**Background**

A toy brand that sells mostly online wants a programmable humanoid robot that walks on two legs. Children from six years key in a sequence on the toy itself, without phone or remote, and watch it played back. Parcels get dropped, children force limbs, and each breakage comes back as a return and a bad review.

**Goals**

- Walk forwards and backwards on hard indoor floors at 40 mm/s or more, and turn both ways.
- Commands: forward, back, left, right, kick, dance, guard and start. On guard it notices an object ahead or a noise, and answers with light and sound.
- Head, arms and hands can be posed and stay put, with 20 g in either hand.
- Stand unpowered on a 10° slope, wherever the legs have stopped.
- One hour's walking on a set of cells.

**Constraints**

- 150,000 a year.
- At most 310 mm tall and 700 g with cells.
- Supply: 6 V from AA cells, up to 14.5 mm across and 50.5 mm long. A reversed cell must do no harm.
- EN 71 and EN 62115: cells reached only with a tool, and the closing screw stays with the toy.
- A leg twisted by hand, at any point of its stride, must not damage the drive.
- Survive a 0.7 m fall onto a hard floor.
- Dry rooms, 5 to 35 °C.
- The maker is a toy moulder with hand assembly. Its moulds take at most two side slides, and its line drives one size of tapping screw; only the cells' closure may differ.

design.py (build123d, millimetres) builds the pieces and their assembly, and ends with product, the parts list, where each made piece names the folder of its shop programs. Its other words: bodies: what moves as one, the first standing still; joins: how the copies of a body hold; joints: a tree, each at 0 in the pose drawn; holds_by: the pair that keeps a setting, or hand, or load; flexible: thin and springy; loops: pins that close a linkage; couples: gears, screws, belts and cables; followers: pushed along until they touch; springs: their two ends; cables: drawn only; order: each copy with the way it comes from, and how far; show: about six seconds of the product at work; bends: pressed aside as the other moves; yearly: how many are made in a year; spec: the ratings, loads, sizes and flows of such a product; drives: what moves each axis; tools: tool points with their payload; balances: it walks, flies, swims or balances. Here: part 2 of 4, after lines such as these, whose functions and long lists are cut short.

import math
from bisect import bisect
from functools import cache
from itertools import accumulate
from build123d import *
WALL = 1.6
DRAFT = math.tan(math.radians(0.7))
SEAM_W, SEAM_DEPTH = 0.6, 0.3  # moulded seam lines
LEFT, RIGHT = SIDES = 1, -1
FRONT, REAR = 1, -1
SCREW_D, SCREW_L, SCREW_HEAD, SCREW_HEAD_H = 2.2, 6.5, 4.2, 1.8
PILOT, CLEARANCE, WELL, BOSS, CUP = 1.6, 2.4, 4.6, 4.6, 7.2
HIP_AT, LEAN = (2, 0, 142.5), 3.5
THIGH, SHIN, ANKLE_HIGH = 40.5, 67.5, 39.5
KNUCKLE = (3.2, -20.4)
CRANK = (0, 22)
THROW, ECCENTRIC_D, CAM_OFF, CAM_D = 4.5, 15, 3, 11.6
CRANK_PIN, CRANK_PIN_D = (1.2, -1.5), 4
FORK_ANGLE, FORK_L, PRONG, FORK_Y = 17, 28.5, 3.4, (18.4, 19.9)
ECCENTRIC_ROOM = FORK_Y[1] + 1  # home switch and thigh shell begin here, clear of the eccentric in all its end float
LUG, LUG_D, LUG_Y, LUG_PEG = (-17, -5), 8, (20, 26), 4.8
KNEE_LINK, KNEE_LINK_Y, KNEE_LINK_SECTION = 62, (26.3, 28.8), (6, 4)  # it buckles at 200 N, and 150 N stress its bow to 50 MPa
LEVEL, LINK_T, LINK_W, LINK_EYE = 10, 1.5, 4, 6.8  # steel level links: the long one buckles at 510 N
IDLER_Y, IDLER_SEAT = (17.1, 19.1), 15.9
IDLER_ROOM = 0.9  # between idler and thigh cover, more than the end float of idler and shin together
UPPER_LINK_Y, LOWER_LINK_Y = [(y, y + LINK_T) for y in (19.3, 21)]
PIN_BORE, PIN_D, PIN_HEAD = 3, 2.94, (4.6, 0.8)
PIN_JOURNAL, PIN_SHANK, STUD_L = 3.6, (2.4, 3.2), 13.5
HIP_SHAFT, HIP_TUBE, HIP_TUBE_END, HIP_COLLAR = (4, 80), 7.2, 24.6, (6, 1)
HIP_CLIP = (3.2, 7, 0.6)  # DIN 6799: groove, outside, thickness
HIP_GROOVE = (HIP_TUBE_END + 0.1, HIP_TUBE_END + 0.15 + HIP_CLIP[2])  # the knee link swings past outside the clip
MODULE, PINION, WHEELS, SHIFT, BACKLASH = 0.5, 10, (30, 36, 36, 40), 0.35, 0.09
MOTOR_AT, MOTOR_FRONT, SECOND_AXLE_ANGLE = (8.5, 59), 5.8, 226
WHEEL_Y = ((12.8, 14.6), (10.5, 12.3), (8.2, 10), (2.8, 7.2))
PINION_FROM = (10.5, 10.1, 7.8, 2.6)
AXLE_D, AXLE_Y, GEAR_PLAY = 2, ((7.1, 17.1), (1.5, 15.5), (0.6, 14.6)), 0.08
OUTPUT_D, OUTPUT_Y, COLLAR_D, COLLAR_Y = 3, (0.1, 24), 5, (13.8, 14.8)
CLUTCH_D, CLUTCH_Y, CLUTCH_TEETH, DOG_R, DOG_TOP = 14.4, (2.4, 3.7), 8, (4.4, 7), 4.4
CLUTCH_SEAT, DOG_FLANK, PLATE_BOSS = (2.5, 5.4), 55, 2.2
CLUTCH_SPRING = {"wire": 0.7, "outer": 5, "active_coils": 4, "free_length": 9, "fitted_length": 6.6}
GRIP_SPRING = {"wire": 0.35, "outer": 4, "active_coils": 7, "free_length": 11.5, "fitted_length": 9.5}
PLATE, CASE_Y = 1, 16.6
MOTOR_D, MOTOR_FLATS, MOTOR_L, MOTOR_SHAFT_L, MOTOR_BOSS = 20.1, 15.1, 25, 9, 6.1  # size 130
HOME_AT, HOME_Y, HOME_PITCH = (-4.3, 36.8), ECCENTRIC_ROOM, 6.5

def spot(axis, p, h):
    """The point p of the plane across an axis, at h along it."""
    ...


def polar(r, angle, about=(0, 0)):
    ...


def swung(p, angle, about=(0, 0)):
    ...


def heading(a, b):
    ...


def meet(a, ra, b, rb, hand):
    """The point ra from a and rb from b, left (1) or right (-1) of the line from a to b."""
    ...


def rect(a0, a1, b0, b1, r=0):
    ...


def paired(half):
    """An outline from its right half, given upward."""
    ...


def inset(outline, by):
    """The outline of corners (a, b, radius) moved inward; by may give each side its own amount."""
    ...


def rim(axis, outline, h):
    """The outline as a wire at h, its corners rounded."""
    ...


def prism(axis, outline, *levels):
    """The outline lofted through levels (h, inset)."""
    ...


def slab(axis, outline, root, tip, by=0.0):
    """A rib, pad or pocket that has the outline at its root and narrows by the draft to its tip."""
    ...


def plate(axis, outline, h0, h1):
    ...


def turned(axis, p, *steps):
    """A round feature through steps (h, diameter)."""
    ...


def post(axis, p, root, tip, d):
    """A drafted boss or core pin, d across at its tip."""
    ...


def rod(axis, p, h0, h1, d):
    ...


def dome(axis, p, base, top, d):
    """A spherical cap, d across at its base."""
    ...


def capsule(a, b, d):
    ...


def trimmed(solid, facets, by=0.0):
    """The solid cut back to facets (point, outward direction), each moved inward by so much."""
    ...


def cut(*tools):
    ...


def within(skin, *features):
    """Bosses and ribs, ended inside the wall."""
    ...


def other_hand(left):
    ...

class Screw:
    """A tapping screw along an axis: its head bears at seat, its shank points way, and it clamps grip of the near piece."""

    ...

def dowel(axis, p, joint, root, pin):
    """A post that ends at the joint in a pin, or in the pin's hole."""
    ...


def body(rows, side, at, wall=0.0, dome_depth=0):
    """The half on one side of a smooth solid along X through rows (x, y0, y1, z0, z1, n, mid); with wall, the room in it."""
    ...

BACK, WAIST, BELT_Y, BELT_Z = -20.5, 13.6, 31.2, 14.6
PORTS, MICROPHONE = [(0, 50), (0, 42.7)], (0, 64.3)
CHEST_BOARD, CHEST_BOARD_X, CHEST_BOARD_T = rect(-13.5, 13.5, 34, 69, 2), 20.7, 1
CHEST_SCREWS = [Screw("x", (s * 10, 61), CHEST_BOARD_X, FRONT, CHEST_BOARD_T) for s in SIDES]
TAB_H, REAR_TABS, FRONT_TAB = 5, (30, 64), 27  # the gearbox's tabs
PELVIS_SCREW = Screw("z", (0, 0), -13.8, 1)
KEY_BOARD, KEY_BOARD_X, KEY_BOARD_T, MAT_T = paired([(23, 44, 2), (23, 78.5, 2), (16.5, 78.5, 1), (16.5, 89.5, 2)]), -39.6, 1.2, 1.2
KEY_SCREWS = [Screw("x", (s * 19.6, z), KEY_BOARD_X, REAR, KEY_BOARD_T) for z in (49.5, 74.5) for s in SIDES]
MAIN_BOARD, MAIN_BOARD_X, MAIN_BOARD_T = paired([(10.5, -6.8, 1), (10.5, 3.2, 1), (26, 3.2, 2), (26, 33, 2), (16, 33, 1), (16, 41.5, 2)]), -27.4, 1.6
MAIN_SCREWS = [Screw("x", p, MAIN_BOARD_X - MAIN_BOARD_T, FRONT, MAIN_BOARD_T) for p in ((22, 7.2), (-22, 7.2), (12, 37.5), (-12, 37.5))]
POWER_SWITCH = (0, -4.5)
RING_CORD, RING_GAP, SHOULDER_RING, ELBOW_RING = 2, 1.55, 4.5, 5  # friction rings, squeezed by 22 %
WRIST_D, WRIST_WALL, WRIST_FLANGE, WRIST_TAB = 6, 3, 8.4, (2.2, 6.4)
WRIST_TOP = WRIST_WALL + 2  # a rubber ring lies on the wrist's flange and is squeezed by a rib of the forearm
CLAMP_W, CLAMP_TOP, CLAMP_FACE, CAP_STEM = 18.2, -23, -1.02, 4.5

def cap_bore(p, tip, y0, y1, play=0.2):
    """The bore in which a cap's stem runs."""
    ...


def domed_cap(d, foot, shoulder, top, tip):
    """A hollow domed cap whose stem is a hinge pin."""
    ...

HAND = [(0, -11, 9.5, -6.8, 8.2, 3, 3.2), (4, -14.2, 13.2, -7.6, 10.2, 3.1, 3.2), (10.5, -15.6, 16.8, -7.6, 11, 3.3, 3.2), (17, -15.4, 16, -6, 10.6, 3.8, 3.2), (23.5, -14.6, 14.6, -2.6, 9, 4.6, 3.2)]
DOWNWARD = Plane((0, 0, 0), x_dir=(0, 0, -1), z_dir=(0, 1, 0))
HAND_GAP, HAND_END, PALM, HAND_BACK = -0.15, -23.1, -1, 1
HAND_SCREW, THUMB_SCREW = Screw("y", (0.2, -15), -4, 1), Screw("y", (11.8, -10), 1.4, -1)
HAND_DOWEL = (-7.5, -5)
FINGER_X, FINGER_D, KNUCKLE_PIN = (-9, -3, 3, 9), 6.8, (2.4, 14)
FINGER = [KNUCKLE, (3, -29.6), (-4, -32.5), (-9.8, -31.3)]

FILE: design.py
FINGER_CORE = [(4.3, -21), (4.1, -30.3, 2), (-4.1, -33.6, 2), (-10, -32.2), (-20, -23), (-5, -11)]
FINGER_LONGER, FINGER_TILT = (-0.8, 0, 0.5, 0.2), 45
TAIL_X, TAIL_Y, GRIP_SEAT = -5.6, (3.6, 5.6), -12.5
THUMB, THUMB_D = [(11.8, -3.8, -9.2), (14, -6.8, -14.4), (15, -7.2, -19.6), (15.4, -4.2, -23.6)], 7.6
THUMB_CORE = [(12.3, -13.6, 1.4), (15.4, -13.2, 1.4), (16.6, -19.6), (17, -24.8, 1.4), (13.8, -24.8, 1.4), (13.4, -19.8)]
GRIP_RANGE, GRIP_FLOOR, TAIL_END = (0, 30), TAIL_Y[0] - GRIP_SPRING["fitted_length"], GRIP_SEAT + 2.2


@cache
def hand_skin(half, by=0.0):
    rows = [(r[0], -r[2], -r[1], *r[3:]) for r in HAND]
    ends = [((0, KNUCKLE[0], HAND_GAP), (0, half * DRAFT, 1))] + [((0, KNUCKLE[0], HAND_END), (0, half * DRAFT, -1))] * (by == 0)
    return trimmed(body(rows, half, DOWNWARD, by), ends, by)


def hand_half(half):
    (y, z), side = KNUCKLE, FINGER_X[-1] + FINGER_D / 2 + 0.1
    cut(hand_skin(half, WALL))
    add(within(hand_skin(half, WALL / 2), *[slab("y", rect(s * side, s * 18, HAND_END + 0.2, z + 3), y + half * 9, y + half * 0.02) for s in SIDES]))  # bearings of the knuckle pin
    cut(rod("x", KNUCKLE, -KNUCKLE_PIN[1] - 0.1, KNUCKLE_PIN[1] + 0.1, KNUCKLE_PIN[0] + 0.2))


@cache
def make_hand_back_left():
    with BuildPart() as back:
        add(hand_skin(HAND_BACK))
        add(slab("y", rect(-11.4, 8, -20, -14.8, 2.5), 7, 13) & Pos(0, 0.7, 0) * hand_skin(HAND_BACK))  # the raised bar
        hand_half(HAND_BACK)
        stop = slab("y", rect(TAIL_X - 1.5, TAIL_X + 1.5, GRIP_SEAT - 1.5, GRIP_SEAT + 1.5), 10, TAIL_Y[1] + 0.02)
        add(within(hand_skin(HAND_BACK, WALL / 2) + rod("y", HAND_SCREW.p, -3, 4, 6), HAND_SCREW.boss(11)))
        add(within(hand_skin(HAND_BACK, WALL / 2), stop, dowel("y", HAND_DOWEL, KNUCKLE[0] + 0.02, 10, False)))
        cut(HAND_SCREW.pilot(), slab("y", rect(-13, 13, -26, -21.1), 12, 4.9), slab("y", rect(-13, 13, -26, -22.95), 12, 2))
    return back.part


@cache
def make_palm_left():
    with BuildPart() as palm:
        add(hand_skin(PALM))
        add(turned("z", (0, 0), (-1, WRIST_D - 0.2), (WRIST_WALL + 0.02, WRIST_D - 0.2), (WRIST_WALL + 0.04, WRIST_FLANGE), (WRIST_TOP - 0.02, WRIST_FLANGE), (WRIST_TOP, ELBOW_RING - 0.1), (WRIST_TOP + 1.25, ELBOW_RING - 0.1), (WRIST_TOP + 1.3, 0)))
        add(slab("y", rect(-WRIST_TAB[0], WRIST_TAB[0], WRIST_WALL + 0.22, WRIST_TOP - 0.05), 3, WRIST_TAB[1]))
        hand_half(PALM)
        seat = turned("y", (TAIL_X, GRIP_SEAT), (-9, 6.6), (GRIP_FLOOR + 3.2, 6.4))
        y, z = swung((TAIL_Y[0] - KNUCKLE[0], TAIL_END - KNUCKLE[1]), GRIP_RANGE[1], KNUCKLE)
        stop = slab("y", rect(TAIL_X - 5.4, TAIL_X - 2.9, z - 1.4, z + 1.2), -9, y - 0.02)  # the open fingers' tail meets it
        add(within(hand_skin(PALM, WALL / 2), HAND_SCREW.cup(-9), seat, stop, post("y", THUMB_SCREW.p, -9, THUMB_SCREW.seat, CUP)))
        add(within(hand_skin(PALM, WALL / 2) + rod("y", HAND_DOWEL, 2, 7, 3), dowel("y", HAND_DOWEL, KNUCKLE[0] - 0.02, -8, True)))
        cut(HAND_SCREW.well(-9), rod("y", (TAIL_X, GRIP_SEAT), GRIP_FLOOR, GRIP_FLOOR + 3.5, GRIP_SPRING["outer"] + 0.3), THUMB_SCREW.hole(), post("y", THUMB_SCREW.p, -10, THUMB_SCREW.joint, BOSS + 0.2))
    return palm.part


def digit(points, d):
    """Rounded phalanges from joint to joint."""
    points = [Vector(p) for p in points]
    return [capsule(a + (b - a).normalized() * 0.7 * bool(k), b - (b - a).normalized() * 0.3, d - 0.15 * k) for k, (a, b) in enumerate(zip(points, points[1:]))]


@cache
def make_fingers_left():
    z, (pin_d, pin_x) = KNUCKLE[1], KNUCKLE_PIN
    with BuildPart() as fingers:
        add(turned("x", KNUCKLE, (-pin_x, pin_d), (-8.9, pin_d), (-8.9, 5), (8.9, 5), (8.9, pin_d), (pin_x, pin_d)))
        for x, more in zip(FINGER_X, FINGER_LONGER):
            for phalanx in digit([(x, *p) for p in (*FINGER[:-1], polar(more, 180 + FINGER_TILT, FINGER[-1]))], FINGER_D):
                add(phalanx)
        cut(*[trimmed(plate("x", FINGER_CORE, x - 3, x + 3), [((x + s * 1.35, *FINGER[1]), (s, DRAFT, -DRAFT)) for s in SIDES]) for x in FINGER_X])  # cored from inside
        add(prism("y", rect(TAIL_X - 5.4, TAIL_X + 2.1, z, TAIL_END), (TAIL_Y[0], 0), (TAIL_Y[1], 0.1)))
        add(turned("y", (TAIL_X, GRIP_SEAT), (TAIL_Y[0] + 0.1, 3.3), (TAIL_Y[0] - 1.1, 0.8)))  # the spring sits on this pip of the tail
    return fingers.part


@cache
def make_thumb_left():
    with BuildPart() as thumb:
        add(digit(THUMB, THUMB_D))
        cut(hand_skin(PALM, -0.08) - THUMB_SCREW.boss(-10))
        add(THUMB_SCREW.boss(-5))
        cut(trimmed(slab("y", THUMB_CORE, 1, -8.3), [((0, -8.3, -19.8), (0, -0.8, -0.62))]))  # cored from inside
        cut(THUMB_SCREW.pilot())
    return thumb.part


# ---------------------------------------------------------------- legs: the thigh is drawn from the hip, the shin from the knee, the foot from the ankle

KNEE, ANKLE, LEG_MIDDLE = (0, -THIGH), (0, -SHIN), 24
LEG_IN, THIGH_SEAM, THIGH_OUT, THIGH_ROUND, SHIN_SEAM, SHIN_OUT = 7, 18.9, 43.2, 4.8, 36.5, 41
THIGH_SIDE = [(15, 12.8, 12), (-14, 12.8, 12), (-19.5, -29.5), (-3, -38.6), (3, -38.6), (12.3, -35.3)]
THIGH_BLOCK = [(13.3, -14.2, 0.6), (5.5, -18.8, 17), (-5.5, -18.8, 17), (-13, -14.4, 0.6), (-13, -33.1, 0.6), (-3, -38.6), (3, -38.6), (12.3, -35.3)]
KNEE_D, KNEE_CAP_D, KNEE_STACK = 11, 12.6, (16.8, 19.3, 33, 33.3, 40.2)
THIGH_SCREWS = [Screw("y", (4.5, -26), 21, 1), Screw("y", (8, -9.5), 21, 1)]
FORK_SCREW = Screw("y", (-2.6, -24), FORK_Y[1], -1, FORK_Y[1] - FORK_Y[0])
FORK_HALF, FORK_ROOT = ECCENTRIC_D / 2 + 0.12, CRANK[1] - THROW - ECCENTRIC_D / 2 - 0.4
PRONG_SIDE = [(5.8, 3, 3), (FORK_HALF + PRONG, 11.5, 6), (FORK_HALF + PRONG, FORK_L, 1.5), (FORK_HALF, FORK_L, 0.8), (FORK_HALF, FORK_ROOT, FORK_HALF - 0.1)]
FORK = [swung(p, -FORK_ANGLE) + p[2:] for p in paired(PRONG_SIDE)] + [(-5.8, 1, 3), (-5.8, -27.2, 2.8), (0.4, -27.2, 2.8), (0.6, -15, 6), (6.2, -2.4, 3)]
FORK_HOLES = [((0, 0), HIP_TUBE + 0.25), (FORK_SCREW.p, CLEARANCE)]
SHIN_SIDE = [(3, -1.6), (11.1, -7.5, 1), (13, -64, 0.6), (-3, -64), (-4.5, -69.4), (-26, -70, 1), (-28.8, -50, 60), (-27, -35.5, 1), (-16, -24, 2), (-14.3, -9, 1), (-9, -2.2, 1), (-3, -1.6)]
SHIN_BEVELS = [((0, SHIN_OUT, 0), (0, 1, 0)), ((11.1, 37.3, -7.5), (1, 1, 0.034)), ((-12, SHIN_OUT, -50), (-0.17, 1, 0.012))]
SHIN_SCREW = Screw("y", (5.2, -38), 17, -1)
SHIN_DOWEL, CALF_WINDOW = (-18.5, -57), rect(29, 32.6, -57, -49.5)
PIVOT_SCREW = Screw("y", (0, 0), 12, 1)
ANKLE_RING, ANKLE_CAP_D, ANKLE_SEAT, ANKLE_TUBE = 19.4, 20, 38.1, (8.4, 15.2, 36.2)
LUG_SCREW = Screw("y", (0, 0), LUG_Y[0] - 0.7, 1, 0.5)
PIVOT_PLAY, LINK_PRESS = 0.12, PIN_SHANK[0] - 0.04
PIN_L, PIN_TOP = PIN_JOURNAL + PIN_SHANK[1], [(0, PIN_HEAD[0]), (PIN_HEAD[1] - 0.2, PIN_HEAD[0]), (PIN_HEAD[1], PIN_HEAD[0] - 0.4)]
LINK_PIN = [(-PIN_L, PIN_SHANK[0] - 0.5), (0.3 - PIN_L, PIN_SHANK[0]), (-PIN_JOURNAL, PIN_SHANK[0]), (-PIN_JOURNAL, PIN_D), (0, PIN_D), *PIN_TOP]
LEVEL_STUD = [(-STUD_L, PIN_D - 1), (1 - STUD_L, PIN_D), (-LINK_T - 0.15, PIN_D), (-LINK_T, PIN_BORE + 0.06), (0, PIN_BORE + 0.06), *PIN_TOP]


def thigh_skin(by=0.0):
    r, start = THIGH_ROUND - by, THIGH_OUT - THIGH_ROUND
    levels = [(start + r * math.sin(t), r * (1 - math.cos(t))) for t in map(math.radians, (2, 22, 42, 62, 82))]
    rims = [rim("y", inset(THIGH_SIDE, [by + 0.25 + d * share + DRAFT * (y - start) for share in (1, 1, 0.15, 0.15, 0.15, 1)]), y) for y, d in levels]
    return (Solid.make_loft([rim("y", inset(THIGH_SIDE, by), THIGH_SEAM - by), rims[0]], ruled=True) + Solid.make_loft(rims)).solid()


@cache
def make_thigh_shell_left():
    with BuildPart() as thigh:
        add(thigh_skin())
        cut(dome("y", (0.5, 0), THIGH_OUT + 0.01, THIGH_OUT - 0.6, 15))
        cut(thigh_skin(WALL) - post("y", KNEE, THIGH_OUT, 16, KNEE_D + 3.6))
        cut(turned("y", KNEE, (KNEE_STACK[2], KNEE_D + 0.6), (KNEE_STACK[4] - 0.3, KNEE_D + 0.8), (KNEE_STACK[4] - 0.3, KNEE_CAP_D + 0.5), (44, KNEE_CAP_D + 0.6)))
        add(post("y", KNEE, KNEE_STACK[1], KNEE_STACK[2], KNEE_D - 0.3))
        add([screw.boss(THIGH_OUT - 1) for screw in THIGH_SCREWS] + [post("y", (0, 0), THIGH_OUT - 1.3, 32, HIP_TUBE)])
        # ways for links, cam and wires
        cut(rod("y", KNEE, 18, KNEE_STACK[1], 17), slab("y", [(-5.9, -42), (-5.9, -39.6), (-4.8, -37), (-4.8, -30), (-14, -26), (-20, -28.4), (-20, -42)], 18, 31.5))
        cut(slab("y", rect(-11.5, 7, 6.5, 15), 18, 30.7), plate("y", rect(-10, 16, 5.6, 15), 18, ECCENTRIC_ROOM))
        cut(cap_bore(KNEE, PIVOT_SCREW.joint, 18, 34, PIVOT_PLAY), *[screw.pilot() for screw in THIGH_SCREWS])
        cut(turned("y", (0, 0), (31.9, HIP_SHAFT[0] + 1.3), (32.5, HIP_SHAFT[0] + 0.27), (HIP_SHAFT[1] / 2 + 0.15, HIP_SHAFT[0] + 0.08)))
    return thigh.part


@cache
def make_thigh_cover_left():
    face, wide = THIGH_SEAM - WALL, FORK_HALF + 0.3
    level_way = swung((-LEVEL, 0), -13.5)
    with BuildPart() as cover:
        add(plate("y", THIGH_SIDE, face, THIGH_SEAM))
        add(slab("y", THIGH_BLOCK, face, LEG_IN, 0.02))
        cut(slab("y", THIGH_BLOCK, THIGH_SEAM + 0.1, LEG_IN + WALL, WALL) - post("y", KNEE, 6, 20, KNEE_D + 3.4))
        # the fork's bed, and room for the eccentric
        cut(plate("y", inset(FORK[:3] + FORK[7:], -0.1), FORK_Y[0], 20), plate("y", [swung(p, -FORK_ANGLE) + p[2:] for p in rect(-wide, wide, FORK_ROOT - 0.3, 30, wide - 0.1)], 15, 21))
        add([THIGH_SCREWS[0].cup(LEG_IN + 1), THIGH_SCREWS[1].cup(face + 1), post("y", (0, 0), face + 0.5, HIP_TUBE_END, HIP_TUBE), FORK_SCREW.boss(LEG_IN + 1)])
        add(post("y", (0, 0), face + 0.5, CASE_Y + 0.1, HIP_TUBE))  # the hip's tube runs between the gearbox and the shaft's clip
        cut(post("y", KNEE, 6, 20, KNEE_D + 0.6), plate("y", [(0, -36), (-9, -31), (-21, -31), (-21, -45), (0, -45)], IDLER_Y[0] - IDLER_ROOM, 20))
        cut(plate("y", rect(-14, -6, -42, -32.6), IDLER_SEAT - IDLER_ROOM, 20), FORK_SCREW.pilot())
        cut(THIGH_SCREWS[0].well(LEG_IN - 0.5), THIGH_SCREWS[1].well(face - 0.5), rod("y", level_way, 17, 20, 8))
        cut(plate("y", rect(-8, -4.2, -0.6, 4.2), FORK_Y[0], 20))  # the fork's bed opens into the level stud's way
        cut(turned("y", (0, 0), (CASE_Y, HIP_SHAFT[0] + 1.3), (CASE_Y + 0.6, HIP_SHAFT[0] + 0.1), (HIP_TUBE_END + 0.1, HIP_SHAFT[0] + 0.3)))
    return cover.part


def make_hip_fork():
    """It sits on the thigh's hip tube and is screwed down at its tail; the eccentric runs between its prongs."""
    with BuildPart() as fork:
        add(plate("z", FORK, 0, FORK_Y[1] - FORK_Y[0]))
        for p, d in FORK_HOLES:
            with Locations(p):
                Hole(d / 2)
    return fork.part


def shin_lid(by=0.0):
    return trimmed(slab("y", SHIN_SIDE, SHIN_SEAM - by, SHIN_OUT + 1, by), SHIN_BEVELS, by)


@cache
def make_shin_shell_left():
    tip = PIVOT_SCREW.joint
    with BuildPart() as shin:
        add(prism("y", SHIN_SIDE, (SHIN_SEAM, 0), (LEG_IN + 0.5, 0.36), (LEG_IN, 0.8)))
        add([post("y", LUG, LUG_Y[1], LUG_Y[0], LUG_D - 0.2), slab("y", [(-19.6, -6.5), (-15, -16), (-13.9, -16), (-13.3, -8.5), (-15, -6.5)], LUG_Y[1], LUG_Y[0])])
        cut(slab("y", SHIN_SIDE, SHIN_SEAM + 0.1, LEG_IN + WALL, WALL) - post("y", (0, 0), 6, 37, KNEE_D + 3.6))
        cut(post("y", (0, 0), 37, KNEE_STACK[0], KNEE_D + 0.6), slab("y", rect(-14.5, 11.2, -72, -61), 37, tip))
        add([post("y", (0, 0), KNEE_STACK[0], LEG_IN, KNEE_D - 0.2), post("y", ANKLE, tip, LEG_IN, ANKLE_RING - 0.2), post("y", ANKLE, tip - 1, ANKLE_TUBE[1] - 0.2, 7.8)])
        add([SHIN_SCREW.boss(LEG_IN + 1), dowel("y", SHIN_DOWEL, SHIN_SEAM - 0.02, LEG_IN + 1, False)])
        cut(slab("y", [(-2.5, 1), (-2.5, -11.5), (-11.6, -11.5), (-12.6, -9.2), (-12.6, 1)], 37, KNEE_STACK[0]))  # way for the level links and the wires
        cut(plate("y", rect(-12.2, -6.2, -7.4, 0.5), KNEE_STACK[0] + 0.5, IDLER_SEAT - 0.3))
        cut(post("y", (0, 0), 6, PIVOT_SCREW.seat, 8), post("y", ANKLE, 6, PIVOT_SCREW.seat, 8), post("y", ANKLE, 6, 8.4, 16.4))
        cut(turned("y", ANKLE, (8, 16.4), (PIVOT_SCREW.seat - 0.3, 16.2)) - post("y", ANKLE, 13, 7, 11), slab("y", rect(-9, 9, -52, -39, 1), 6, LEG_IN + 0.25))
        for p in ((0, 0), ANKLE):
            cut(rod("y", p, 11, 14, CLEARANCE), cap_bore(p, tip, tip, 17))
        cut(slab("y", [(-18, -16.4), (-14.7, -16.4), (-13.85, -9), (-12.7, -7.6), (-18, -7.6)], 37, LUG_Y[1] - 0.02))
        cut(post("y", LUG, 27, 19, LUG_PEG + 0.15), SHIN_SCREW.pilot(), calf_window())
    return shin.part


def calf_window():
    return slab("x", CALF_WINDOW, -45, -26.2, -0.25)


@cache
def make_shin_cover_left():
    with BuildPart() as cover:
        add(shin_lid())
        cut(shin_lid(WALL) - post("y", (0, 0), 42, 34, KNEE_CAP_D + 3.4) - post("y", ANKLE, 42, 34, ANKLE_CAP_D + 3.4))
        add([post("y", (0, 0), KNEE_STACK[4] - 0.1, KNEE_STACK[3], KNEE_D - 0.2), rod("y", ANKLE, SHIN_SEAM, ANKLE_SEAT, ANKLE_RING)])
        add([SHIN_SCREW.cup(SHIN_OUT - 1), dowel("y", SHIN_DOWEL, SHIN_SEAM, 38.6, True), slab("y", rect(-26.2, -24.8, -56.5, -50), 37.6, 29.5)])
        cut(rod("y", (0, 0), KNEE_STACK[4] - 0.1, 42, KNEE_CAP_D + 0.5), rod("y", ANKLE, ANKLE_SEAT, 42, ANKLE_CAP_D + 0.6), SHIN_SCREW.well(SHIN_OUT + 0.5))
        cut(*[cap_bore(p, PIVOT_SCREW.joint, 32, 42) for p in ((0, 0), ANKLE)])
    return cover.part


@cache
def make_knee_cap():
    return domed_cap(KNEE_CAP_D, KNEE_STACK[4], 42.8, 44.2, PIVOT_SCREW.joint)


@cache
def make_ankle_cap():
    return domed_cap(ANKLE_CAP_D, ANKLE_SEAT + 0.15, 46.6, 50, PIVOT_SCREW.joint)


def link(points, width, eyes, y0, y1):
    """A flat link through points, with eyes (place, outside, bore)."""
    with BuildPart() as flat:
        with BuildSketch(Plane.XZ.offset(-y1)):
            for a, b in zip(points, points[1:]):
                with Locations(Pos((a[0] + b[0]) / 2, (a[1] + b[1]) / 2) * Rot(0, 0, heading(a, b))):
                    SlotCenterToCenter(math.dist(a, b), width)
            for p, outside, bore in eyes:
                with Locations(p):
                    Circle(outside / 2)
                    if bore:
                        Circle(bore / 2, mode=Mode.SUBTRACT)
        extrude(amount=y1 - y0)
    return flat.part


def level_outline(length):
    """A bar between two round eyes, as corners (x, y, radius)."""
    eye, bar = LINK_EYE / 2, LINK_W / 2
    flank = polar(eye / math.cos(math.radians(22.5)), 22.5)
    neck = (bar, eye * math.sqrt(2) - bar)
    end = [(bar, -neck[1] - 0.6, 1.5), (eye, -flank[1], eye - 0.3), (eye, eye, eye - 0.02)]
    return paired([(x, -length - y, r) for x, y, r in end[::-1]] + end)


def level_link(length):
    with BuildPart() as bar:
        add(plate("z", level_outline(length), 0, LINK_T))
        with Locations((0, 0), (0, -length)):
            Hole(PIN_BORE / 2)
    return bar.part


def make_upper_level_link():
    return level_link(THIGH)


def make_lower_level_link():
    return level_link(SHIN)


@cache
def make_idler():
    with BuildPart() as idler:
        add(link([(0, 0), (-LEVEL, 0)], 5, [((0, 0), KNEE_D - 0.2, CAP_STEM + 0.3), ((-LEVEL, 0), 5.6, 0)], *IDLER_Y))
        add(rod("y", (-LEVEL, 0), IDLER_SEAT, IDLER_Y[1], 5.6))
        cut(rod("y", (-LEVEL, 0), IDLER_SEAT - 1, IDLER_Y[1] + 1, LINK_PRESS))
    return idler.part


@cache
def make_knee_link_left():
    """Its origin is the peg in the shin's lug; it bends round the hip shaft."""
    top, (width, depth), inner = (0, KNEE_LINK), KNEE_LINK_SECTION, KNEE_LINK_Y[0]
    bow = [(0, 0), (1.2, 12), (-5.3, 37), (-5.3, 41), (-3.5, 48)]
    with BuildPart() as rear_link:
        add(link([*bow[-2:], top], width - 0.4, [(top, CRANK_PIN_D + 3.8, 0)], *KNEE_LINK_Y))  # thinner where it enters the torso
        add(link(bow, width, [((0, 0), LUG_D, 0)], inner, inner + depth))
        add(post("y", (0, 0), inner + 0.5, LUG_SCREW.joint, LUG_PEG))
        cut(LUG_SCREW.pilot(), post("y", (0, 0), inner + depth + 0.1, inner + 1.6, 3))
        cut(turned("y", top, (inner - 0.1, CRANK_PIN_D + 1.15), (inner + 0.4, CRANK_PIN_D + 0.15), (inner + depth, CRANK_PIN_D + 0.15)))
    return rear_link.part


def make_link_pin():
    """It is pressed in up to its shoulder, which leaves the links free under its head."""
    with BuildPart() as pin:
        add(turned("z", (0, 0), *LINK_PIN))
    return pin.part


def make_level_stud():
    """It is pressed into the upper level link up to its head, stands out of the closed thigh, and turns in a bore of the gearbox."""
    with BuildPart() as stud:
        add(turned("z", (0, 0), *LEVEL_STUD))
    return stud.part


FLOOR, SOLE_UNDER, SOLE_FLOOR = -ANKLE_HIGH, -39, 1.8
FOOT_IN, FOOT_SEAM, FOOT_BEVEL, HEEL_TOP, TOE, TOE_TOP, SOLE_RAMP = 6, 7.6, 35.4, -15.6, 58.5, -22, (0, 8.5)
INSTEP = [(14, -2.6), (14.8, -0.1), (37, -3.2, 70), (54.4, -10.6, 1.5), (60.8, -27), (-46, -27), (-33.5, -1.2, 7)]
FOOT_PLAN = ([(70, 0), (70, 38.4), (17, 52.6, 110), (-60, 45.2), (-60, 0)], [(70, 0), (70, 31), (17, 38.4, 220), (-60, 35.6), (-60, 0)])
FOOT_PLAN_Z = (-24, 1)

ANKLE_WEB = [(-14.7, -5), (-14.7, -1.5), (-13, 0.1), (4.6, 0.1), (5.6, -2.7), (14.2, -2.7), (14.2, -5), (9, -8.6), (0, -12.6), (-9, -8.6)]
INNER_WEB_Y = (LOWER_LINK_Y[1] + 0.5, LOWER_LINK_Y[1] + 2.3)  # a second web beside the level link ties its post and the ankle's tube to instep and heel
HEEL_TIE = [(-15, -3.2), (-15, -1.9), (-13.3, 0.2), (-11, 0.2), (-11, -2)]  # between the webs it joins that post to the heel
# rings of the sole: toe inside, toe outside, on along the outer side to the heel, heel inside
SOLE_RINGS = {
    "top": [(59.6, 6.6, TOE_TOP), (59.6, 41, TOE_TOP), (35, 46.8, TOE_TOP), (SOLE_RAMP[1], 49.4, TOE_TOP), (SOLE_RAMP[0], 46.2, HEEL_TOP), (-20, 45.8, HEEL_TOP), (-41.2, 43.8, HEEL_TOP), (-41.2, 5.8, HEEL_TOP)],
    "crease": [(62.4, 4.6, -26), (62.4, 43.4, -26), (35, 49.6, -26), (7, 52, -26), (-2, 49.6, -20.4), (-21, 49.2, -19.6), (-44.2, 46.8, -21.5), (-44.2, 3.4, -21.5)],
    "bottom": [(55.3, 7.4, -39), (55.3, 41, -39), (33, 47, -39), (7, 48, -39), (-2, 47.2, -39), (-20, 46, -39), (-37.5, 43.6, -39), (-37.5, 6.4, -39)]}
SOLE_GROOVES = (-23, -13, -3)
COVER_SKIRT = [(57.8, TOE_TOP + 0.1), (53.4, SOLE_UNDER + 0.1), (-35.4, SOLE_UNDER + 0.1), (-39.2, HEEL_TOP + 0.1)]
BAY_X, BAY_Y, BAY_TOP, CELL_Z, CELL_L, CELL_D = (-21.5, 32.5), 25, -22.6, -30, 50.3, 14.3  # two AA cells
CELL_Y, BAY_W, CONTACT_SLOT = (BAY_Y - 7.35, BAY_Y + 7.35), 29.6, (0.5, 3.1)
# A plus contact lies 0.6 behind two ribs: the pip of an IEC LR6 cell (5.5 across at most, 1 high at least) reaches it, a flat minus end cannot
GUARD_GAP, GUARD_W, GUARD_PROUD, GUARD_L = 6.2, 1.5, 1, 9.2
DOOR_X, DOOR_TOP = (-29.8, 43.8), SOLE_UNDER + WALL
DOOR, DOOR_HOOK = rect(*DOOR_X, BAY_Y - 15.8, BAY_Y + 15.8, 2), (9, 2.4, 1.3)  # the hook's width, reach and thickness
# The door's screw, M2 x 8, is captive: it is run through a tapped hole in the door, where its waist then lies, and holds in a brass insert
DOOR_SCREW, DOOR_THREAD, DOOR_WAIST, INSERT_D, INSERT_L = Screw("z", (39, BAY_Y), -36.7, 1), (2, 0.4, 8), (1.45, 5), 3, 4
INSERT_Z = DOOR_SCREW.joint + DOOR_THREAD[2] - DOOR_WAIST[1] + 0.3  # the thread leaves the insert before it meets the door
SOLE_SCREWS = [Screw("z", p, -25, 1) for p in ((-26.6, 33.5), (40.6, 15.5))]
# A short rubber pad lies inboard under each ankle. The robot leans toward the higher foot, which skids on its sole's bare outer edge while the other grips.
PAD, PAD_T, PAD_AT = (32, 14), 1, (6, 18)
# A spring round each ankle presses the heel down with 70 to 90 N mm, so that all pins of the level links bear on one side throughout a step
ANKLE_WIRE, ANKLE_COIL, ANKLE_TURNS, ANKLE_PITCH, ANKLE_SPRING_Y = 1, 10.4, 4, 1.15, 17.2
ANKLE_LEGS, TOE_LEG, SHIN_LEG, ANKLE_WIND = (18, 22), -38, 75.5, 80  # lengths; directions in the foot and in the shin; wound up so far with the shin plumb
WIRE_GRIP = (-14, 18.6)
COVER_SCREWS = [Screw("y", p, 8.4, 1) for p in ((50.4, -16), (-28.5, -8.6))]
FOOT_PIN_Y, ANKLE_ARC = LOWER_LINK_Y[0] - 0.2, 24.4


def foot_skin(by=0.0):
    plan = Solid.make_loft([rim("z", inset(outline, 1.15 * by), z) for outline, z in zip(FOOT_PLAN, FOOT_PLAN_Z)], ruled=True)
    side = inset(INSTEP, [by] * 4 + [0] + [by] * 2)
    bevel = [rim("y", side, 4), rim("y", side, FOOT_BEVEL - by / 3), rim("y", [(x - 6 * (x < -30), z - 16, r) for x, z, r in side], FOOT_BEVEL + 20)]
    return trimmed((plan & Solid.make_loft(bevel, ruled=True)).solid(), [((0, FOOT_SEAM - by, TOE_TOP), (0, -1, DRAFT)), ((TOE, 0, TOE_TOP), (1, 0, DRAFT))])


def above_sole(by=0.0):
    return plate("y", [(-70, HEEL_TOP + by), (SOLE_RAMP[0], HEEL_TOP + by), (SOLE_RAMP[1], TOE_TOP + by), (80, TOE_TOP + by), (80, 20), (-70, 20)], -5, 60)


def ankle_core():
    """The ankle's bore, which a slide forms from outside."""
    return cap_bore((0, 0), PIVOT_SCREW.joint, ANKLE_TUBE[1] - 0.5, 66, PIVOT_PLAY)


def foot_cores():
    """The holes for the level link's pin and the cover's screws, which a slide forms from inside."""
    step = FOOT_PIN_Y + PIN_JOURNAL
    return [turned("y", (-LEVEL, 0), (-6, PIN_D), (step, PIN_D), (step, LINK_PRESS), (step + PIN_SHANK[1] + 0.5, LINK_PRESS)), *[screw.pilot(before=16) for screw in COVER_SCREWS]]


@cache
def make_foot_shell_left():
    d, y0, y1 = ANKLE_TUBE
    with BuildPart() as foot:
        add(foot_skin() & above_sole())
        cut(foot_skin(WALL) - rod("y", (0, 0), y1 - 1, 60, ANKLE_CAP_D + 3.6))
        cut(trimmed(rod("y", (0, 0), 30, 60, ANKLE_CAP_D + 0.6), [((0, y1 - 0.3, 0), (0, -1, -DRAFT))]), slab("z", rect(-14.5, 14.05, 0, y1 - 1.4), 1, -6))
        add(trimmed(plate("y", ANKLE_WEB, 30, 40), [((0, y1 - 1.85, 0), (0, -1, -DRAFT)), ((0, y1 - 0.16, 0), (0, 1, DRAFT))]))
        add(trimmed(plate("y", ANKLE_WEB, y0, y1), [((0, y, 0), (0, way, -DRAFT)) for y, way in zip(INNER_WEB_Y, (-1, 1))]))
        add(plate("y", HEEL_TIE, INNER_WEB_Y[0] + 1, y1 - 1))
        add(turned("y", (0, 0), (y0, CAP_STEM), (y0 + 0.1, d), (y1 - 0.5, d), (y1 - 0.4, CAP_STEM)))
        add(turned("y", (-LEVEL, 0), (LOWER_LINK_Y[1] + 0.15, PIN_D), (LOWER_LINK_Y[1] + 0.25, 6.2), (y1 - 7.5, 6.2), (y1 - 5.5, 5.2), (y1 - 0.6, 5.2), (y1 - 0.5, PIN_D)))
        lugs = [slab("z", rect(screw.p[0] - 2.5, screw.p[0] + 2.5, screw.joint - 0.1, screw.joint + 7.4, 1), 0, screw.p[1] - 2.3) for screw in COVER_SCREWS]
        add(within(foot_skin(WALL / 2), *lugs, *[screw.boss(0) for screw in SOLE_SCREWS]))
        cut(ankle_core(), *foot_cores(), *[screw.pilot() for screw in SOLE_SCREWS])
    return foot.part


@cache
def make_foot_cover_left():
    side = INSTEP[:4] + [(TOE, TOE_TOP + 0.1), *COVER_SKIRT, (-40.4, HEEL_TOP + 0.1), INSTEP[-1]]
    flare = lambda by: plate("x", [(FOOT_IN + 0.1 + by, -19 - by), (4.2 + by, -26), (FOOT_IN + 0.1 + by, SOLE_UNDER + 0.4 + by), (FOOT_SEAM - 0.5 + by, SOLE_UNDER + 0.4 + by), (FOOT_SEAM - 0.5 + by, -19 - by)], -45, 62)
    with BuildPart() as cover:
        add(plate("y", side, FOOT_IN, FOOT_SEAM))
        add(flare(0) & slab("y", side, FOOT_SEAM, 3, 0.05))
        add([post("y", screw.p, FOOT_IN + 1, screw.joint, CUP - 0.8) for screw in COVER_SCREWS])
        cut(flare(WALL) & slab("y", rect(-34, 52, -38, -20), 9, 3), rod("y", (0, 0), 5, 9, ANKLE_RING + 0.8), *[post("y", screw.p, 4, screw.seat, WELL) + screw.hole() for screw in COVER_SCREWS])
        cut(rod("y", (0, 0), 5, FOOT_IN + SEAM_DEPTH, ANKLE_ARC + SEAM_W) - rod("y", (0, 0), 4, 7, ANKLE_ARC - SEAM_W))
    return cover.part


def sole_ring(points, by=0.0, z=None):
    """Straight across toe, heel and ramp, curved along the outer side."""
    p = [Vector(*q[:2], was[2] if z is None else z) for was, q in zip(points, inset([q[:2] for q in points], by))]
    return Wire([Edge.make_line(p[0], p[1]), Edge.make_spline(p[1:4]), Edge.make_line(p[3], p[4]), Edge.make_spline(p[4:7]), Edge.make_line(p[6], p[7]), Edge.make_line(p[7], p[0])])


def hook_outline(x0, x1, by=0.0):
    return rect(DOOR_X[0] + x0, DOOR_X[0] + x1, BAY_Y - DOOR_HOOK[0] / 2 - by, BAY_Y + DOOR_HOOK[0] / 2 + by)


@cache
def bare_sole():
    top, crease, bottom = SOLE_RINGS.values()
    bay, lip = rect(*BAY_X, BAY_Y - BAY_W / 2, BAY_Y + BAY_W / 2, 0.8), SOLE_UNDER + SOLE_FLOOR
    notch = inset([(COVER_SKIRT[0][0] + 2.2, HEEL_TOP + 2), (COVER_SKIRT[1][0] - 0.3, FLOOR - 0.5), (COVER_SKIRT[2][0] + 0.2, FLOOR - 0.5), (COVER_SKIRT[3][0] - 0.3, HEEL_TOP + 2)], -0.2)
    room = Solid.make_loft([sole_ring(top, 1, -8), sole_ring(top, WALL + 0.2, FLOOR)], ruled=True) & Solid.make_loft([sole_ring(crease, -2.5, -9), sole_ring(bottom, WALL + 0.1, lip)], ruled=True)
    ledge = plate("z", inset(DOOR, -1.2), SOLE_UNDER, DOOR_TOP + 1.5) - plate("z", hook_outline(-2, 5.5, 0.3), SOLE_UNDER - 1, DOOR_TOP + 2)
    standing = [slab("z", inset(bay, -1.7), SOLE_UNDER, BAY_TOP + 1.4), ledge, slab("z", rect(-50, 70, 0, FOOT_SEAM + 1.9), SOLE_UNDER, -7), *[screw.cup(SOLE_UNDER) for screw in SOLE_SCREWS]]
    standing += [post("z", DOOR_SCREW.p, SOLE_UNDER, DOOR_SCREW.joint + WALL, 9.8), post("z", DOOR_SCREW.p, SOLE_UNDER, INSERT_Z + INSERT_L + 0.4, 2 * INSERT_D)]
    with BuildPart() as sole:
        add(Solid.make_loft([sole_ring(top, 0.4, -8), sole_ring(top), sole_ring(crease), sole_ring(bottom)], ruled=True) - above_sole(-0.02))
        cut(room.cut(*standing))
        add(slab("z", inset(bay, -1.7), BAY_TOP - 2, BAY_TOP + 1.4, 0.22))
        add([post("z", (WIRE_GRIP[0], WIRE_GRIP[1] + s * 1.5), BAY_TOP + 1, BAY_TOP + 5.4, 2) for s in SIDES])  # the leg's wires are wedged between these posts
        cut(slab("z", inset(bay, -0.2), SOLE_UNDER - 1, BAY_TOP), plate("z", inset(DOOR, -0.15), SOLE_UNDER - 1, DOOR_TOP))
        cut(trimmed(plate("y", notch, -2, 12), [((0, FOOT_SEAM + 0.03, SOLE_UNDER), (0, 1, -DRAFT))]))
        cut(*[screw.well(SOLE_UNDER) for screw in SOLE_SCREWS], plate("z", hook_outline(-0.15, 5.5, 0.3), SOLE_UNDER, lip + 1))  # the door's hook passes this window and lies on the floor behind it
        cut(turned("z", DOOR_SCREW.p, (SOLE_UNDER, CUP + 0.6), (DOOR_SCREW.joint, CUP + 0.3), (DOOR_SCREW.joint, 3.4), (INSERT_Z, CLEARANCE),
                   (INSERT_Z, INSERT_D), (INSERT_Z + INSERT_L, INSERT_D), (INSERT_Z + INSERT_L + 0.5, INSERT_D + 0.6)))  # the screw draws the insert onto its shoulder
        cut(*[plate("z", rect(x, x + way * CONTACT_SLOT[0], y - CONTACT_SLOT[1] / 2, y + CONTACT_SLOT[1] / 2), BAY_TOP - 0.5, BAY_TOP + 2) for x, way in zip(BAY_X, (1, -1)) for y in CELL_Y])
        cut(*[capsule((x, 49.3 + 0.06 * x, -42), (x, 50.1 + 0.06 * x, -31), 5.6) for x in SOLE_GROOVES])
    return sole.part


def cell_y(s, way):
    """The cell whose plus end points that way along x: the two bays are alike, not mirrored."""
    return s * BAY_Y - way * (BAY_Y - CELL_Y[0])


def guarded_sole(s):
    with BuildPart() as sole:
        add(bare_sole() if s == LEFT else other_hand(bare_sole()))
        for wall, way in zip(BAY_X, (REAR, FRONT)):
            y = cell_y(s, way)
            add([slab("z", rect(wall + way * 0.6, wall - way * GUARD_PROUD, y + k * GUARD_GAP / 2, y + k * (GUARD_GAP / 2 + GUARD_W)), BAY_TOP + 0.4, BAY_TOP - GUARD_L) for k in SIDES])
    return sole.part


@cache
def make_sole_left():
    return guarded_sole(LEFT)


@cache
def make_battery_door_left():
    """It is hooked in at the heel, swung shut and held by one captive screw; it carries the sole's pad."""
    (x, y), (_, reach, thick), lip = PAD_AT, DOOR_HOOK, SOLE_UNDER + SOLE_FLOOR + 0.05
    with BuildPart() as door:
        add(plate("z", DOOR, SOLE_UNDER, DOOR_TOP - 0.02))
        add(post("z", DOOR_SCREW.p, SOLE_UNDER + 1, DOOR_SCREW.joint, CUP - 0.2))
        add([plate("z", hook_outline(0, 1.8), SOLE_UNDER + 1, lip + thick), plate("z", hook_outline(-reach, 1.8), lip, lip + thick)])
        cut(post("z", DOOR_SCREW.p, SOLE_UNDER - 0.5, DOOR_SCREW.seat, WELL) + rod("z", DOOR_SCREW.p, SOLE_UNDER, DOOR_SCREW.joint + 1, DOOR_THREAD[0]))
        cut(plate("z", inset(rect(x - PAD[0] / 2, x + PAD[0] / 2, y - PAD[1] / 2, y + PAD[1] / 2, 1.5), -0.1), FLOOR, FLOOR + PAD_T))
    return door.part


def ankle_wound(s):
    """The angle through which the spring's wire runs round the ankle, as that leg stands."""
    return 360 * ANKLE_TURNS + SHIN_LEG + leg_angles(s)[1] - TOE_LEG - 180


def ankle_wire(s):
    """From its tip under the instep, round the ankle, to its tip behind the shin's front wall."""
    with BuildLine() as wire:
        coils = Helix(ANKLE_PITCH, ANKLE_PITCH * ankle_wound(s) / 360, ANKLE_COIL / 2, lefthand=s == LEFT)
        first, last = [Vector(way.X, way.Y).normalized() for way in (coils % 0, coils % 1)]  # the legs lie square to the coil
        Line(coils @ 0 - first * ANKLE_LEGS[0], coils @ 0)
        Line(coils @ 1, coils @ 1 + last * ANKLE_LEGS[1])
    return Plane((0, s * ANKLE_SPRING_Y, 0), x_dir=spot("y", polar(1, TOE_LEG + 90), 0), z_dir=(0, s, 0)) * wire.wire()


def ankle_spring(s):
    path = ankle_wire(s)
    with BuildPart() as spring:
        with BuildSketch(Plane(path @ 0, z_dir=path % 0)):
            Circle(ANKLE_WIRE / 2)
        sweep(path=path)
    return spring.part


def make_ankle_spring_left():
    return ankle_spring(LEFT)


def make_sole_pad():
    with BuildPart() as pad:
        with BuildSketch():
            RectangleRounded(*PAD, 1.5)
        extrude(amount=PAD_T)
    return pad.part


# ---------------------------------------------------------------- gearbox, drawn in the torso's frame

CENTRES = [MODULE * (PINION + teeth) / 2 for teeth in WHEELS]
AXLES = [polar(CENTRES[0], 270, MOTOR_AT)]
AXLES += [polar(CENTRES[1], SECOND_AXLE_ANGLE, AXLES[0])]
AXLES += [meet(AXLES[1], CENTRES[2], CRANK, CENTRES[3], -1)]
RATIO, MOTOR_RPM = math.prod(teeth / PINION for teeth in WHEELS), 9000  # at work
CASE = paired([(10.5, -5, 2), (13.5, -1.8, 2), (14, 13, 5), (18.5, 24, 5), (18.5, 71.2, 5)])
CASE_WALL = 1.3
CASE_SCREWS = [Screw("y", p, 9.5, -1) for p in ((-14.1, 45), (12.6, 33), (7.6, 6.5))]
LEVEL_AT = swung((-LEVEL, 0), LEAN)
HOME_PINS = [(HOME_AT[0] + s * HOME_PITCH / 2, HOME_AT[1]) for s in SIDES]


def teeth_outline(teeth, shift, y):
    """Involute teeth, 20 degrees, the first on +x."""
    pitch, angle = MODULE * teeth / 2, math.radians(20)
    base, tip, root = pitch * math.cos(angle), pitch + MODULE * (0.9 + shift), pitch - MODULE * (1.25 - shift)
    involute = lambda r: math.tan(math.acos(min(base / r, 1))) - math.acos(min(base / r, 1))
    half = lambda r: math.degrees((MODULE * (math.pi / 2 + 2 * shift * math.tan(angle)) - BACKLASH / 2) / (2 * pitch) + involute(pitch) - involute(r))
    low, edges = max(base, root), []
    for k in range(teeth):
        at = lambda r, side, k=k: spot("y", polar(r, k * 360 / teeth + side * half(r)), y)
        up, down = [[at(r, side) for r in (root, (low + tip) / 2, tip)] for side in (-1, 1)]
        edges += [Edge.make_three_point_arc(*up), Edge.make_line(up[2], down[2]), Edge.make_three_point_arc(*down[::-1]), Edge.make_line(down[0], at(root, -1, k + 1))]
    return Face(Wire(edges))


def toothed(teeth, y0, y1):
    return Solid.extrude(teeth_outline(teeth, SHIFT if teeth == PINION else -SHIFT, y0), (0, y1 - y0, 0))


@cache
def make_motor_pinion():
    with BuildPart() as pinion:
        add(toothed(PINION, PINION_FROM[0], WHEEL_Y[0][1]))
        cut(rod("y", (0, 0), 0, 16, AXLE_D - 0.05))
    return pinion.part


def compound_gear(stage):
    """The wheel of one stage with the pinion of the next; it runs greased on a standing steel axle."""
    y0, y1 = WHEEL_Y[stage]
    with BuildPart() as gear:
        add(toothed(WHEELS[stage], y0, y1))
        add(toothed(PINION, PINION_FROM[stage + 1], y0))
        if y1 < WHEEL_Y[1][1]:
            add(rod("y", (0, 0), y1 - 1, WHEEL_Y[1][1], 3.8))  # this hub reaches past the second wheel to the case
        cut(rod("y", (0, 0), 0, 16, AXLE_D + GEAR_PLAY))
    return gear.part


@cache
def make_first_gear():
    return compound_gear(0)


@cache
def make_second_gear():
    return compound_gear(1)


@cache
def make_third_gear():
    return compound_gear(2)


def dogs(root, tip, phase):
    """Clutch teeth. They ride out against 23.5 N of spring at 0.16 N m; with the wheel's rubbing in its mesh and on its shaft, at 0.13 (friction 0.1) to 0.24 (0.25), short of the motor's stall."""
    half, slope = 180 / CLUTCH_TEETH / 2, abs(tip - root) * math.tan(math.radians(DOG_FLANK)) / 2
    sector = [polar(r, a) for r, a in ((DOG_R[0], -half), (DOG_R[1], -half), (DOG_R[1], half), (DOG_R[0], half))]
    return [prism("y", [swung(p, phase + k * 360 / CLUTCH_TEETH) for p in sector], (root, [0.03 - slope, 0] * 2), (tip, [0.03 + slope, 0] * 2)) for k in range(CLUTCH_TEETH)]


@cache
def make_clutch_disc():
    with BuildPart() as disc:
        add(turned("y", (0, 0), (CLUTCH_Y[0], CLUTCH_D), (CLUTCH_Y[1], CLUTCH_D), (CLUTCH_Y[1], 5.6), (CLUTCH_SEAT[1], 5.6)))
        add(dogs(CLUTCH_Y[1], DOG_TOP - 0.02, 0))
        cut(rod("y", (0, 0), 0, 6, CLUTCH_SEAT[0] - 0.06))
    return disc.part


@cache
def make_output_wheel():
    with BuildPart() as wheel:
        add(toothed(WHEELS[3], *WHEEL_Y[3]))
        cut(rod("y", (0, 0), 0, DOG_TOP, CLUTCH_D + 0.5))  # the toothed rim reaches over the clutch disc
        add(dogs(DOG_TOP, CLUTCH_Y[1] + 0.02, 180 / CLUTCH_TEETH))
        cut(turned("y", (0, 0), (3, 5.75), (5.7, 5.75), (5.7, OUTPUT_D + 0.1), (8, OUTPUT_D + 0.1)))
    return wheel.part


def collar(d, wide, start, end):
    return [(start, d), (start, wide), (end, wide), (end, d)]


def point_of(d, end, inward):
    """A shaft's pointed end, as steps (z, diameter)."""
    return [(end, 0.8 * d), (end + inward * d / 10, d)][::inward]


# The clutch disc is pressed up to the output shaft's shoulder, and the hip shaft into the gearbox plate up to its collar
OUTPUT_STEPS = [*point_of(CLUTCH_SEAT[0], OUTPUT_Y[0], 1), (CLUTCH_SEAT[1], CLUTCH_SEAT[0]), (CLUTCH_SEAT[1], OUTPUT_D), *collar(OUTPUT_D, COLLAR_D, *COLLAR_Y), *point_of(OUTPUT_D, OUTPUT_Y[1], -1)]
HIP_STEPS = [*point_of(HIP_SHAFT[0], -HIP_SHAFT[1] / 2, 1), *collar(HIP_SHAFT[0], HIP_COLLAR[0], PLATE_BOSS, PLATE_BOSS + HIP_COLLAR[1]), *point_of(HIP_SHAFT[0], HIP_SHAFT[1] / 2, -1)]


def make_output_shaft():  # the knurls under clutch disc and crank, like those of the other shafts and pins, are drawn smooth
    with BuildPart() as shaft:
        add(turned("z", (0, 0), *OUTPUT_STEPS))
    return shaft.part


@cache
def make_crank_left():
    face, cam_end = CASE_Y + 0.35, KNEE_LINK_Y[0] - 0.3
    with BuildPart() as crank:
        add(turned("y", (THROW, 0), (face, ECCENTRIC_D), (FORK_Y[1], ECCENTRIC_D), (FORK_Y[1] + 0.3, ECCENTRIC_D - 0.5)))
        add(post("y", (CAM_OFF, 0), 19.8, cam_end, CAM_D - 0.15))  # presses the home switch
        add(turned("y", CRANK_PIN, (cam_end - 0.5, CRANK_PIN_D), (KNEE_LINK_Y[1], CRANK_PIN_D), (KNEE_LINK_Y[1] + 0.4, CRANK_PIN_D - 0.8)))
        cut(turned("y", (0, 0), (face - 0.1, OUTPUT_D + 0.6), (face + 0.3, OUTPUT_D - 0.06), (OUTPUT_Y[1] + 0.1, OUTPUT_D - 0.06)), post("y", (5.2, 0), face - 0.1, cam_end - WALL, 4.2))
    return crank.part


def motor_room(p, root, tip, by):
    """The can's outline, with so much play at the narrow end."""
    flats = MOTOR_FLATS / 2 + by + DRAFT * abs(tip - root)
    return post("y", p, root, tip, MOTOR_D + 2 * by) & slab("y", rect(p[0] - flats, p[0] + flats, p[1] - 15, p[1] + 15), root, tip)


def pelvis_core():
    """The pilot hole of the pelvis's screw, which a slide forms."""
    return PELVIS_SCREW.pilot(before=16)


@cache
def make_gearbox_plate():
    (x, z), lid = MOTOR_AT, MOTOR_FRONT + 1.5
    with BuildPart() as side:
        add(motor_room(MOTOR_AT, 0, lid, 1.35) & slab("y", [(-0.75, 40), (x + 6, 40), (x + 6, z + 8.2), (x - 5.6, z + 8.2), (x - 5.6, z + 10), (-0.75, z + 10)], 0, lid))
        add([post("y", p, 0, y - 0.2, 4.4) for p, y in zip(AXLES, PINION_FROM[1:])] + [screw.boss(0) for screw in CASE_SCREWS])
        add([rod("y", p, 0, PLATE_BOSS, d) for p, d in ((CRANK, 6), ((0, 0), 7))])
    holes = [motor_room(MOTOR_AT, -PLATE - 0.1, MOTOR_FRONT, 0.05), rod("y", MOTOR_AT, 5, 8, MOTOR_BOSS + 0.1), *[screw.pilot() for screw in CASE_SCREWS]]
    holes += [post("y", p, y, y0 - 0.15, AXLE_D + 0.02) for p, y, (y0, _) in zip(AXLES, PINION_FROM[1:], AXLE_Y)]
    with BuildPart() as centre:
        add(plate("y", CASE, -PLATE, PLATE))
        add([side.part, Rot(0, 0, 180) * side.part])
        add([plate("y", rect(x0, x1, z - TAB_H / 2, z + TAB_H / 2), -PLATE, PLATE) for x0, x1, z in ((BACK + 0.1, -17, REAR_TABS[0]), (BACK + 0.1, -17, REAR_TABS[1]), (17, 20.9, FRONT_TAB))])
        add([turned("z", (0, 0), (PELVIS_SCREW.joint, SCREW_D), (PELVIS_SCREW.joint + 0.05, BOSS), (-5.3, BOSS), (-5.1, 0)), plate("y", rect(-1.8, 1.8, -6, -4), -PLATE, PLATE)])
        cut(*holes, *[Rot(0, 0, 180) * hole for hole in holes], pelvis_core())
        for p, d in ((CRANK, CLUTCH_SEAT[0] + 0.08), ((0, 0), HIP_SHAFT[0] - 0.08)):
            cut(turned("y", p, (-PLATE_BOSS - 0.1, d + 0.85), (0.3 - PLATE_BOSS, d + 0.05), (0, d), (PLATE_BOSS - 0.3, d + 0.05), (PLATE_BOSS + 0.1, d + 0.85)))
    return centre.part


@cache
def make_gearbox_half():
    inner, tail, end = CASE_Y - WALL, (-MOTOR_AT[0], MOTOR_AT[1]), MOTOR_L - MOTOR_FRONT
    studs, stud_end = [(s * LEVEL_AT[0], LEVEL_AT[1]) for s in SIDES], UPPER_LINK_Y[1] - STUD_L + 1  # the rear one of the two bores bears the level stud
    with BuildPart() as half:
        add(slab("y", CASE, PLATE, CASE_Y))
        add(motor_room(tail, inner, end + 1.5, 1.3))
        cut(slab("y", CASE, PLATE - 0.1, inner, CASE_WALL))
        add([screw.cup(inner + 0.5) for screw in CASE_SCREWS] + [post("y", p, inner + 0.5, WHEEL_Y[1][1] + 0.25, 4.4) for p in AXLES[1:]])
        add([post("y", AXLES[0], inner + 0.5, 18.3, 4.6), rod("y", AXLES[0], WHEEL_Y[0][1] + 0.15, inner + 0.5, 4.4), post("y", (0, 0), inner + 0.5, 11, 7.8)])
        add([post("y", p, inner + 0.5, stud_end, 5.3) for p in studs])
        add([post("y", p, inner + 0.5, HOME_Y, 3.4) + turned("y", p, (HOME_Y - 1, 2.04), (HOME_Y + 2.8, 2.04), (HOME_Y + 3.6, 1.6)) for p in HOME_PINS])
        cut(motor_room(tail, PLATE, end + 0.05, 0.05), plate("y", rect(tail[0] - 3.4, tail[0] + 3.4, tail[1] - 8, tail[1] + 8, 2), end, end + 2), rod("y", MOTOR_AT, inner - 1, inner + 0.5, 4))
        cut(*[post("y", p, 12, y1 + 0.15, AXLE_D + 0.02) for p, (_, y1) in zip(AXLES, AXLE_Y)], *[screw.well(CASE_Y + 0.1) for screw in CASE_SCREWS])
        cut(rod("y", CRANK, 14, 17, OUTPUT_D + 0.1), post("y", (0, 0), 10, 17, HIP_SHAFT[0] + 0.04))
        cut(*[turned("y", p, (stud_end - 0.1, PIN_D + 0.22), (CASE_Y - 2, PIN_D + 0.08), (CASE_Y - 0.6, PIN_D + 0.11), (CASE_Y + 0.1, PIN_D + 1.5)) for p in studs])
    return half.part


def make_hip_shaft():
    with BuildPart() as shaft:
        add(turned("z", (0, 0), *HIP_STEPS))
        cut(*[rod("z", (0, 0), s * HIP_GROOVE[0], s * HIP_GROOVE[1], HIP_SHAFT[0] + 1) - rod("z", (0, 0), 0, s * HIP_SHAFT[1], HIP_CLIP[0]) for s in SIDES])  # for the clips that hold the legs on
    return shaft.part


def coil(spring):
    with BuildPart() as tube:
        with BuildSketch():
            Circle(spring["outer"] / 2)
            Circle(spring["outer"] / 2 - spring["wire"], mode=Mode.SUBTRACT)
        extrude(amount=spring["fitted_length"])
    return tube.part


def make_clutch_spring():
    return coil(CLUTCH_SPRING)


def make_grip_spring():
    return coil(GRIP_SPRING)


# ---------------------------------------------------------------- cell contacts: on a barbed tail, a flat plate for a plus end and a leaf folded like a hairpin for a minus end

CONTACT_T, CONTACT_R, CONTACT_W, CONTACT_TAIL, CONTACT_BARB = 0.2, 1.2, 7, (2.9, 5), (0.45, 1.45)
CONTACT_BENDS, CONTACT_FLATS, CONTACT_OFF = (90, 86, 35), (12.8, 0.25, 5.4, 1.4), 0.1
CONTACT_FREE = (0, -16, 0)  # free, a leaf stands 1.7 further out: it presses with 5 N on a cell of 50.3, with 1.8 N on the shortest, 49.2
LEAF_RUN = sum(CONTACT_FLATS) + sum(math.radians(abs(a)) * (CONTACT_R + CONTACT_T / 2) for a in CONTACT_BENDS)
PLUS_W, BRIDGE_BAR = 5, (GUARD_L + 0.4, CONTACT_FLATS[0] - 0.6)  # the bridge's bar passes under the ribs


def upright(x, width):
    """The foot of a plate or leaf at x, with its tail below zero."""
    (w, tail), (barb, above) = CONTACT_TAIL, CONTACT_BARB
    half = [(w / 2, -tail), (w / 2 + barb, -above), (w / 2, -above), (w / 2, 0), (width / 2, 0)]
    return [(x - u, v) for u, v in half[::-1]] + [(x + u, v) for u, v in half]


def contact_flat(kind):
    """The blank's outline; its length runs along y."""
    if kind != "bridge":
        width, run = (PLUS_W, BRIDGE_BAR[1]) if kind == "plus" else (CONTACT_W, LEAF_RUN)
        return [*upright(0, width), (width / 2, run), (-width / 2, run)]
    x, (near, far) = BAY_Y - CELL_Y[0], BRIDGE_BAR
    return [*upright(-x, PLUS_W), (PLUS_W / 2 - x, near), (x - CONTACT_W / 2, near), *upright(x, CONTACT_W),
            (x + CONTACT_W / 2, LEAF_RUN), (x - CONTACT_W / 2, LEAF_RUN), (x - CONTACT_W / 2, far), (-x - PLUS_W / 2, far)]


def contact(kind):
    r = CONTACT_R + CONTACT_T / 2
    with BuildPart() as strip:
        with BuildSketch(Plane.YZ):
            with BuildLine():
                line = Line((-CONTACT_TAIL[1], CONTACT_T / 2), (CONTACT_FLATS[0], CONTACT_T / 2))
                for angle, length in zip(CONTACT_BENDS, CONTACT_FLATS[1:]):
                    bend = JernArc(line @ 1, line % 1, r, angle)
                    line = PolarLine(bend @ 1, length, direction=bend % 1)
            trace(line_width=CONTACT_T)
        extrude(amount=20, both=True)
        add(plate("z", contact_flat(kind), -1, 6), mode=Mode.INTERSECT)
        if kind == "bridge":  # only the leaf is folded
            cut(plate("z", rect(-20, BAY_Y - CELL_Y[0] - CONTACT_W / 2, -6, 20), CONTACT_T, 7))
    return strip.part


def make_end_contact():
    return contact("minus")


def make_bridge_contact():
    return contact("bridge")


def make_plus_contact():
    with BuildPart() as strip:
        add(plate("z", contact_flat("plus"), 0, CONTACT_T))
    return strip.part


# ---------------------------------------------------------------- bare boards

BOARD_HOLE, POWER_PINS, MIC_PINS = 2.4, [(-4.1, 1.5), (-2, 0.9), (0, 0.9), (2, 0.9), (4.1, 1.5)], [(-1.27, 0.8), (1.27, 0.8)]

# JST PH sockets, as seen on each board
SOCKETS = {**{f"{hand} {lead}": (s * x, z) for hand, s in (("left", LEFT), ("right", RIGHT)) for lead, x, z in (("cells", -21, 14.4), ("motor", 21, 21.6), ("home", -21, 28.8))},
           "head": (-7.4, 30.4), "chest": (6.2, 30.4), "keys": (0, 37.6)}
KEY_SOCKET, EYE_SOCKET, CHEST_LEAD = (0, 59), (0, 101.5), (11.4, 45)


def board(outline, thickness, screws, at=None, pins=()):
    with BuildPart() as bare:
        add(plate("z", outline, 0, thickness))
        with Locations([screw.p for screw in screws]):
            Hole(BOARD_HOLE / 2)
        for x, d in pins:
            with Locations((at[0] + x, at[1])):
                Hole(d / 2)
    return bare.part


def make_main_board():
    return board(MAIN_BOARD, MAIN_BOARD_T, MAIN_SCREWS, POWER_SWITCH, POWER_PINS)


def make_key_board():
    return board(KEY_BOARD, KEY_BOARD_T, KEY_SCREWS)


def make_chest_board():
    return board(CHEST_BOARD, CHEST_BOARD_T, CHEST_SCREWS, MICROPHONE, MIC_PINS)
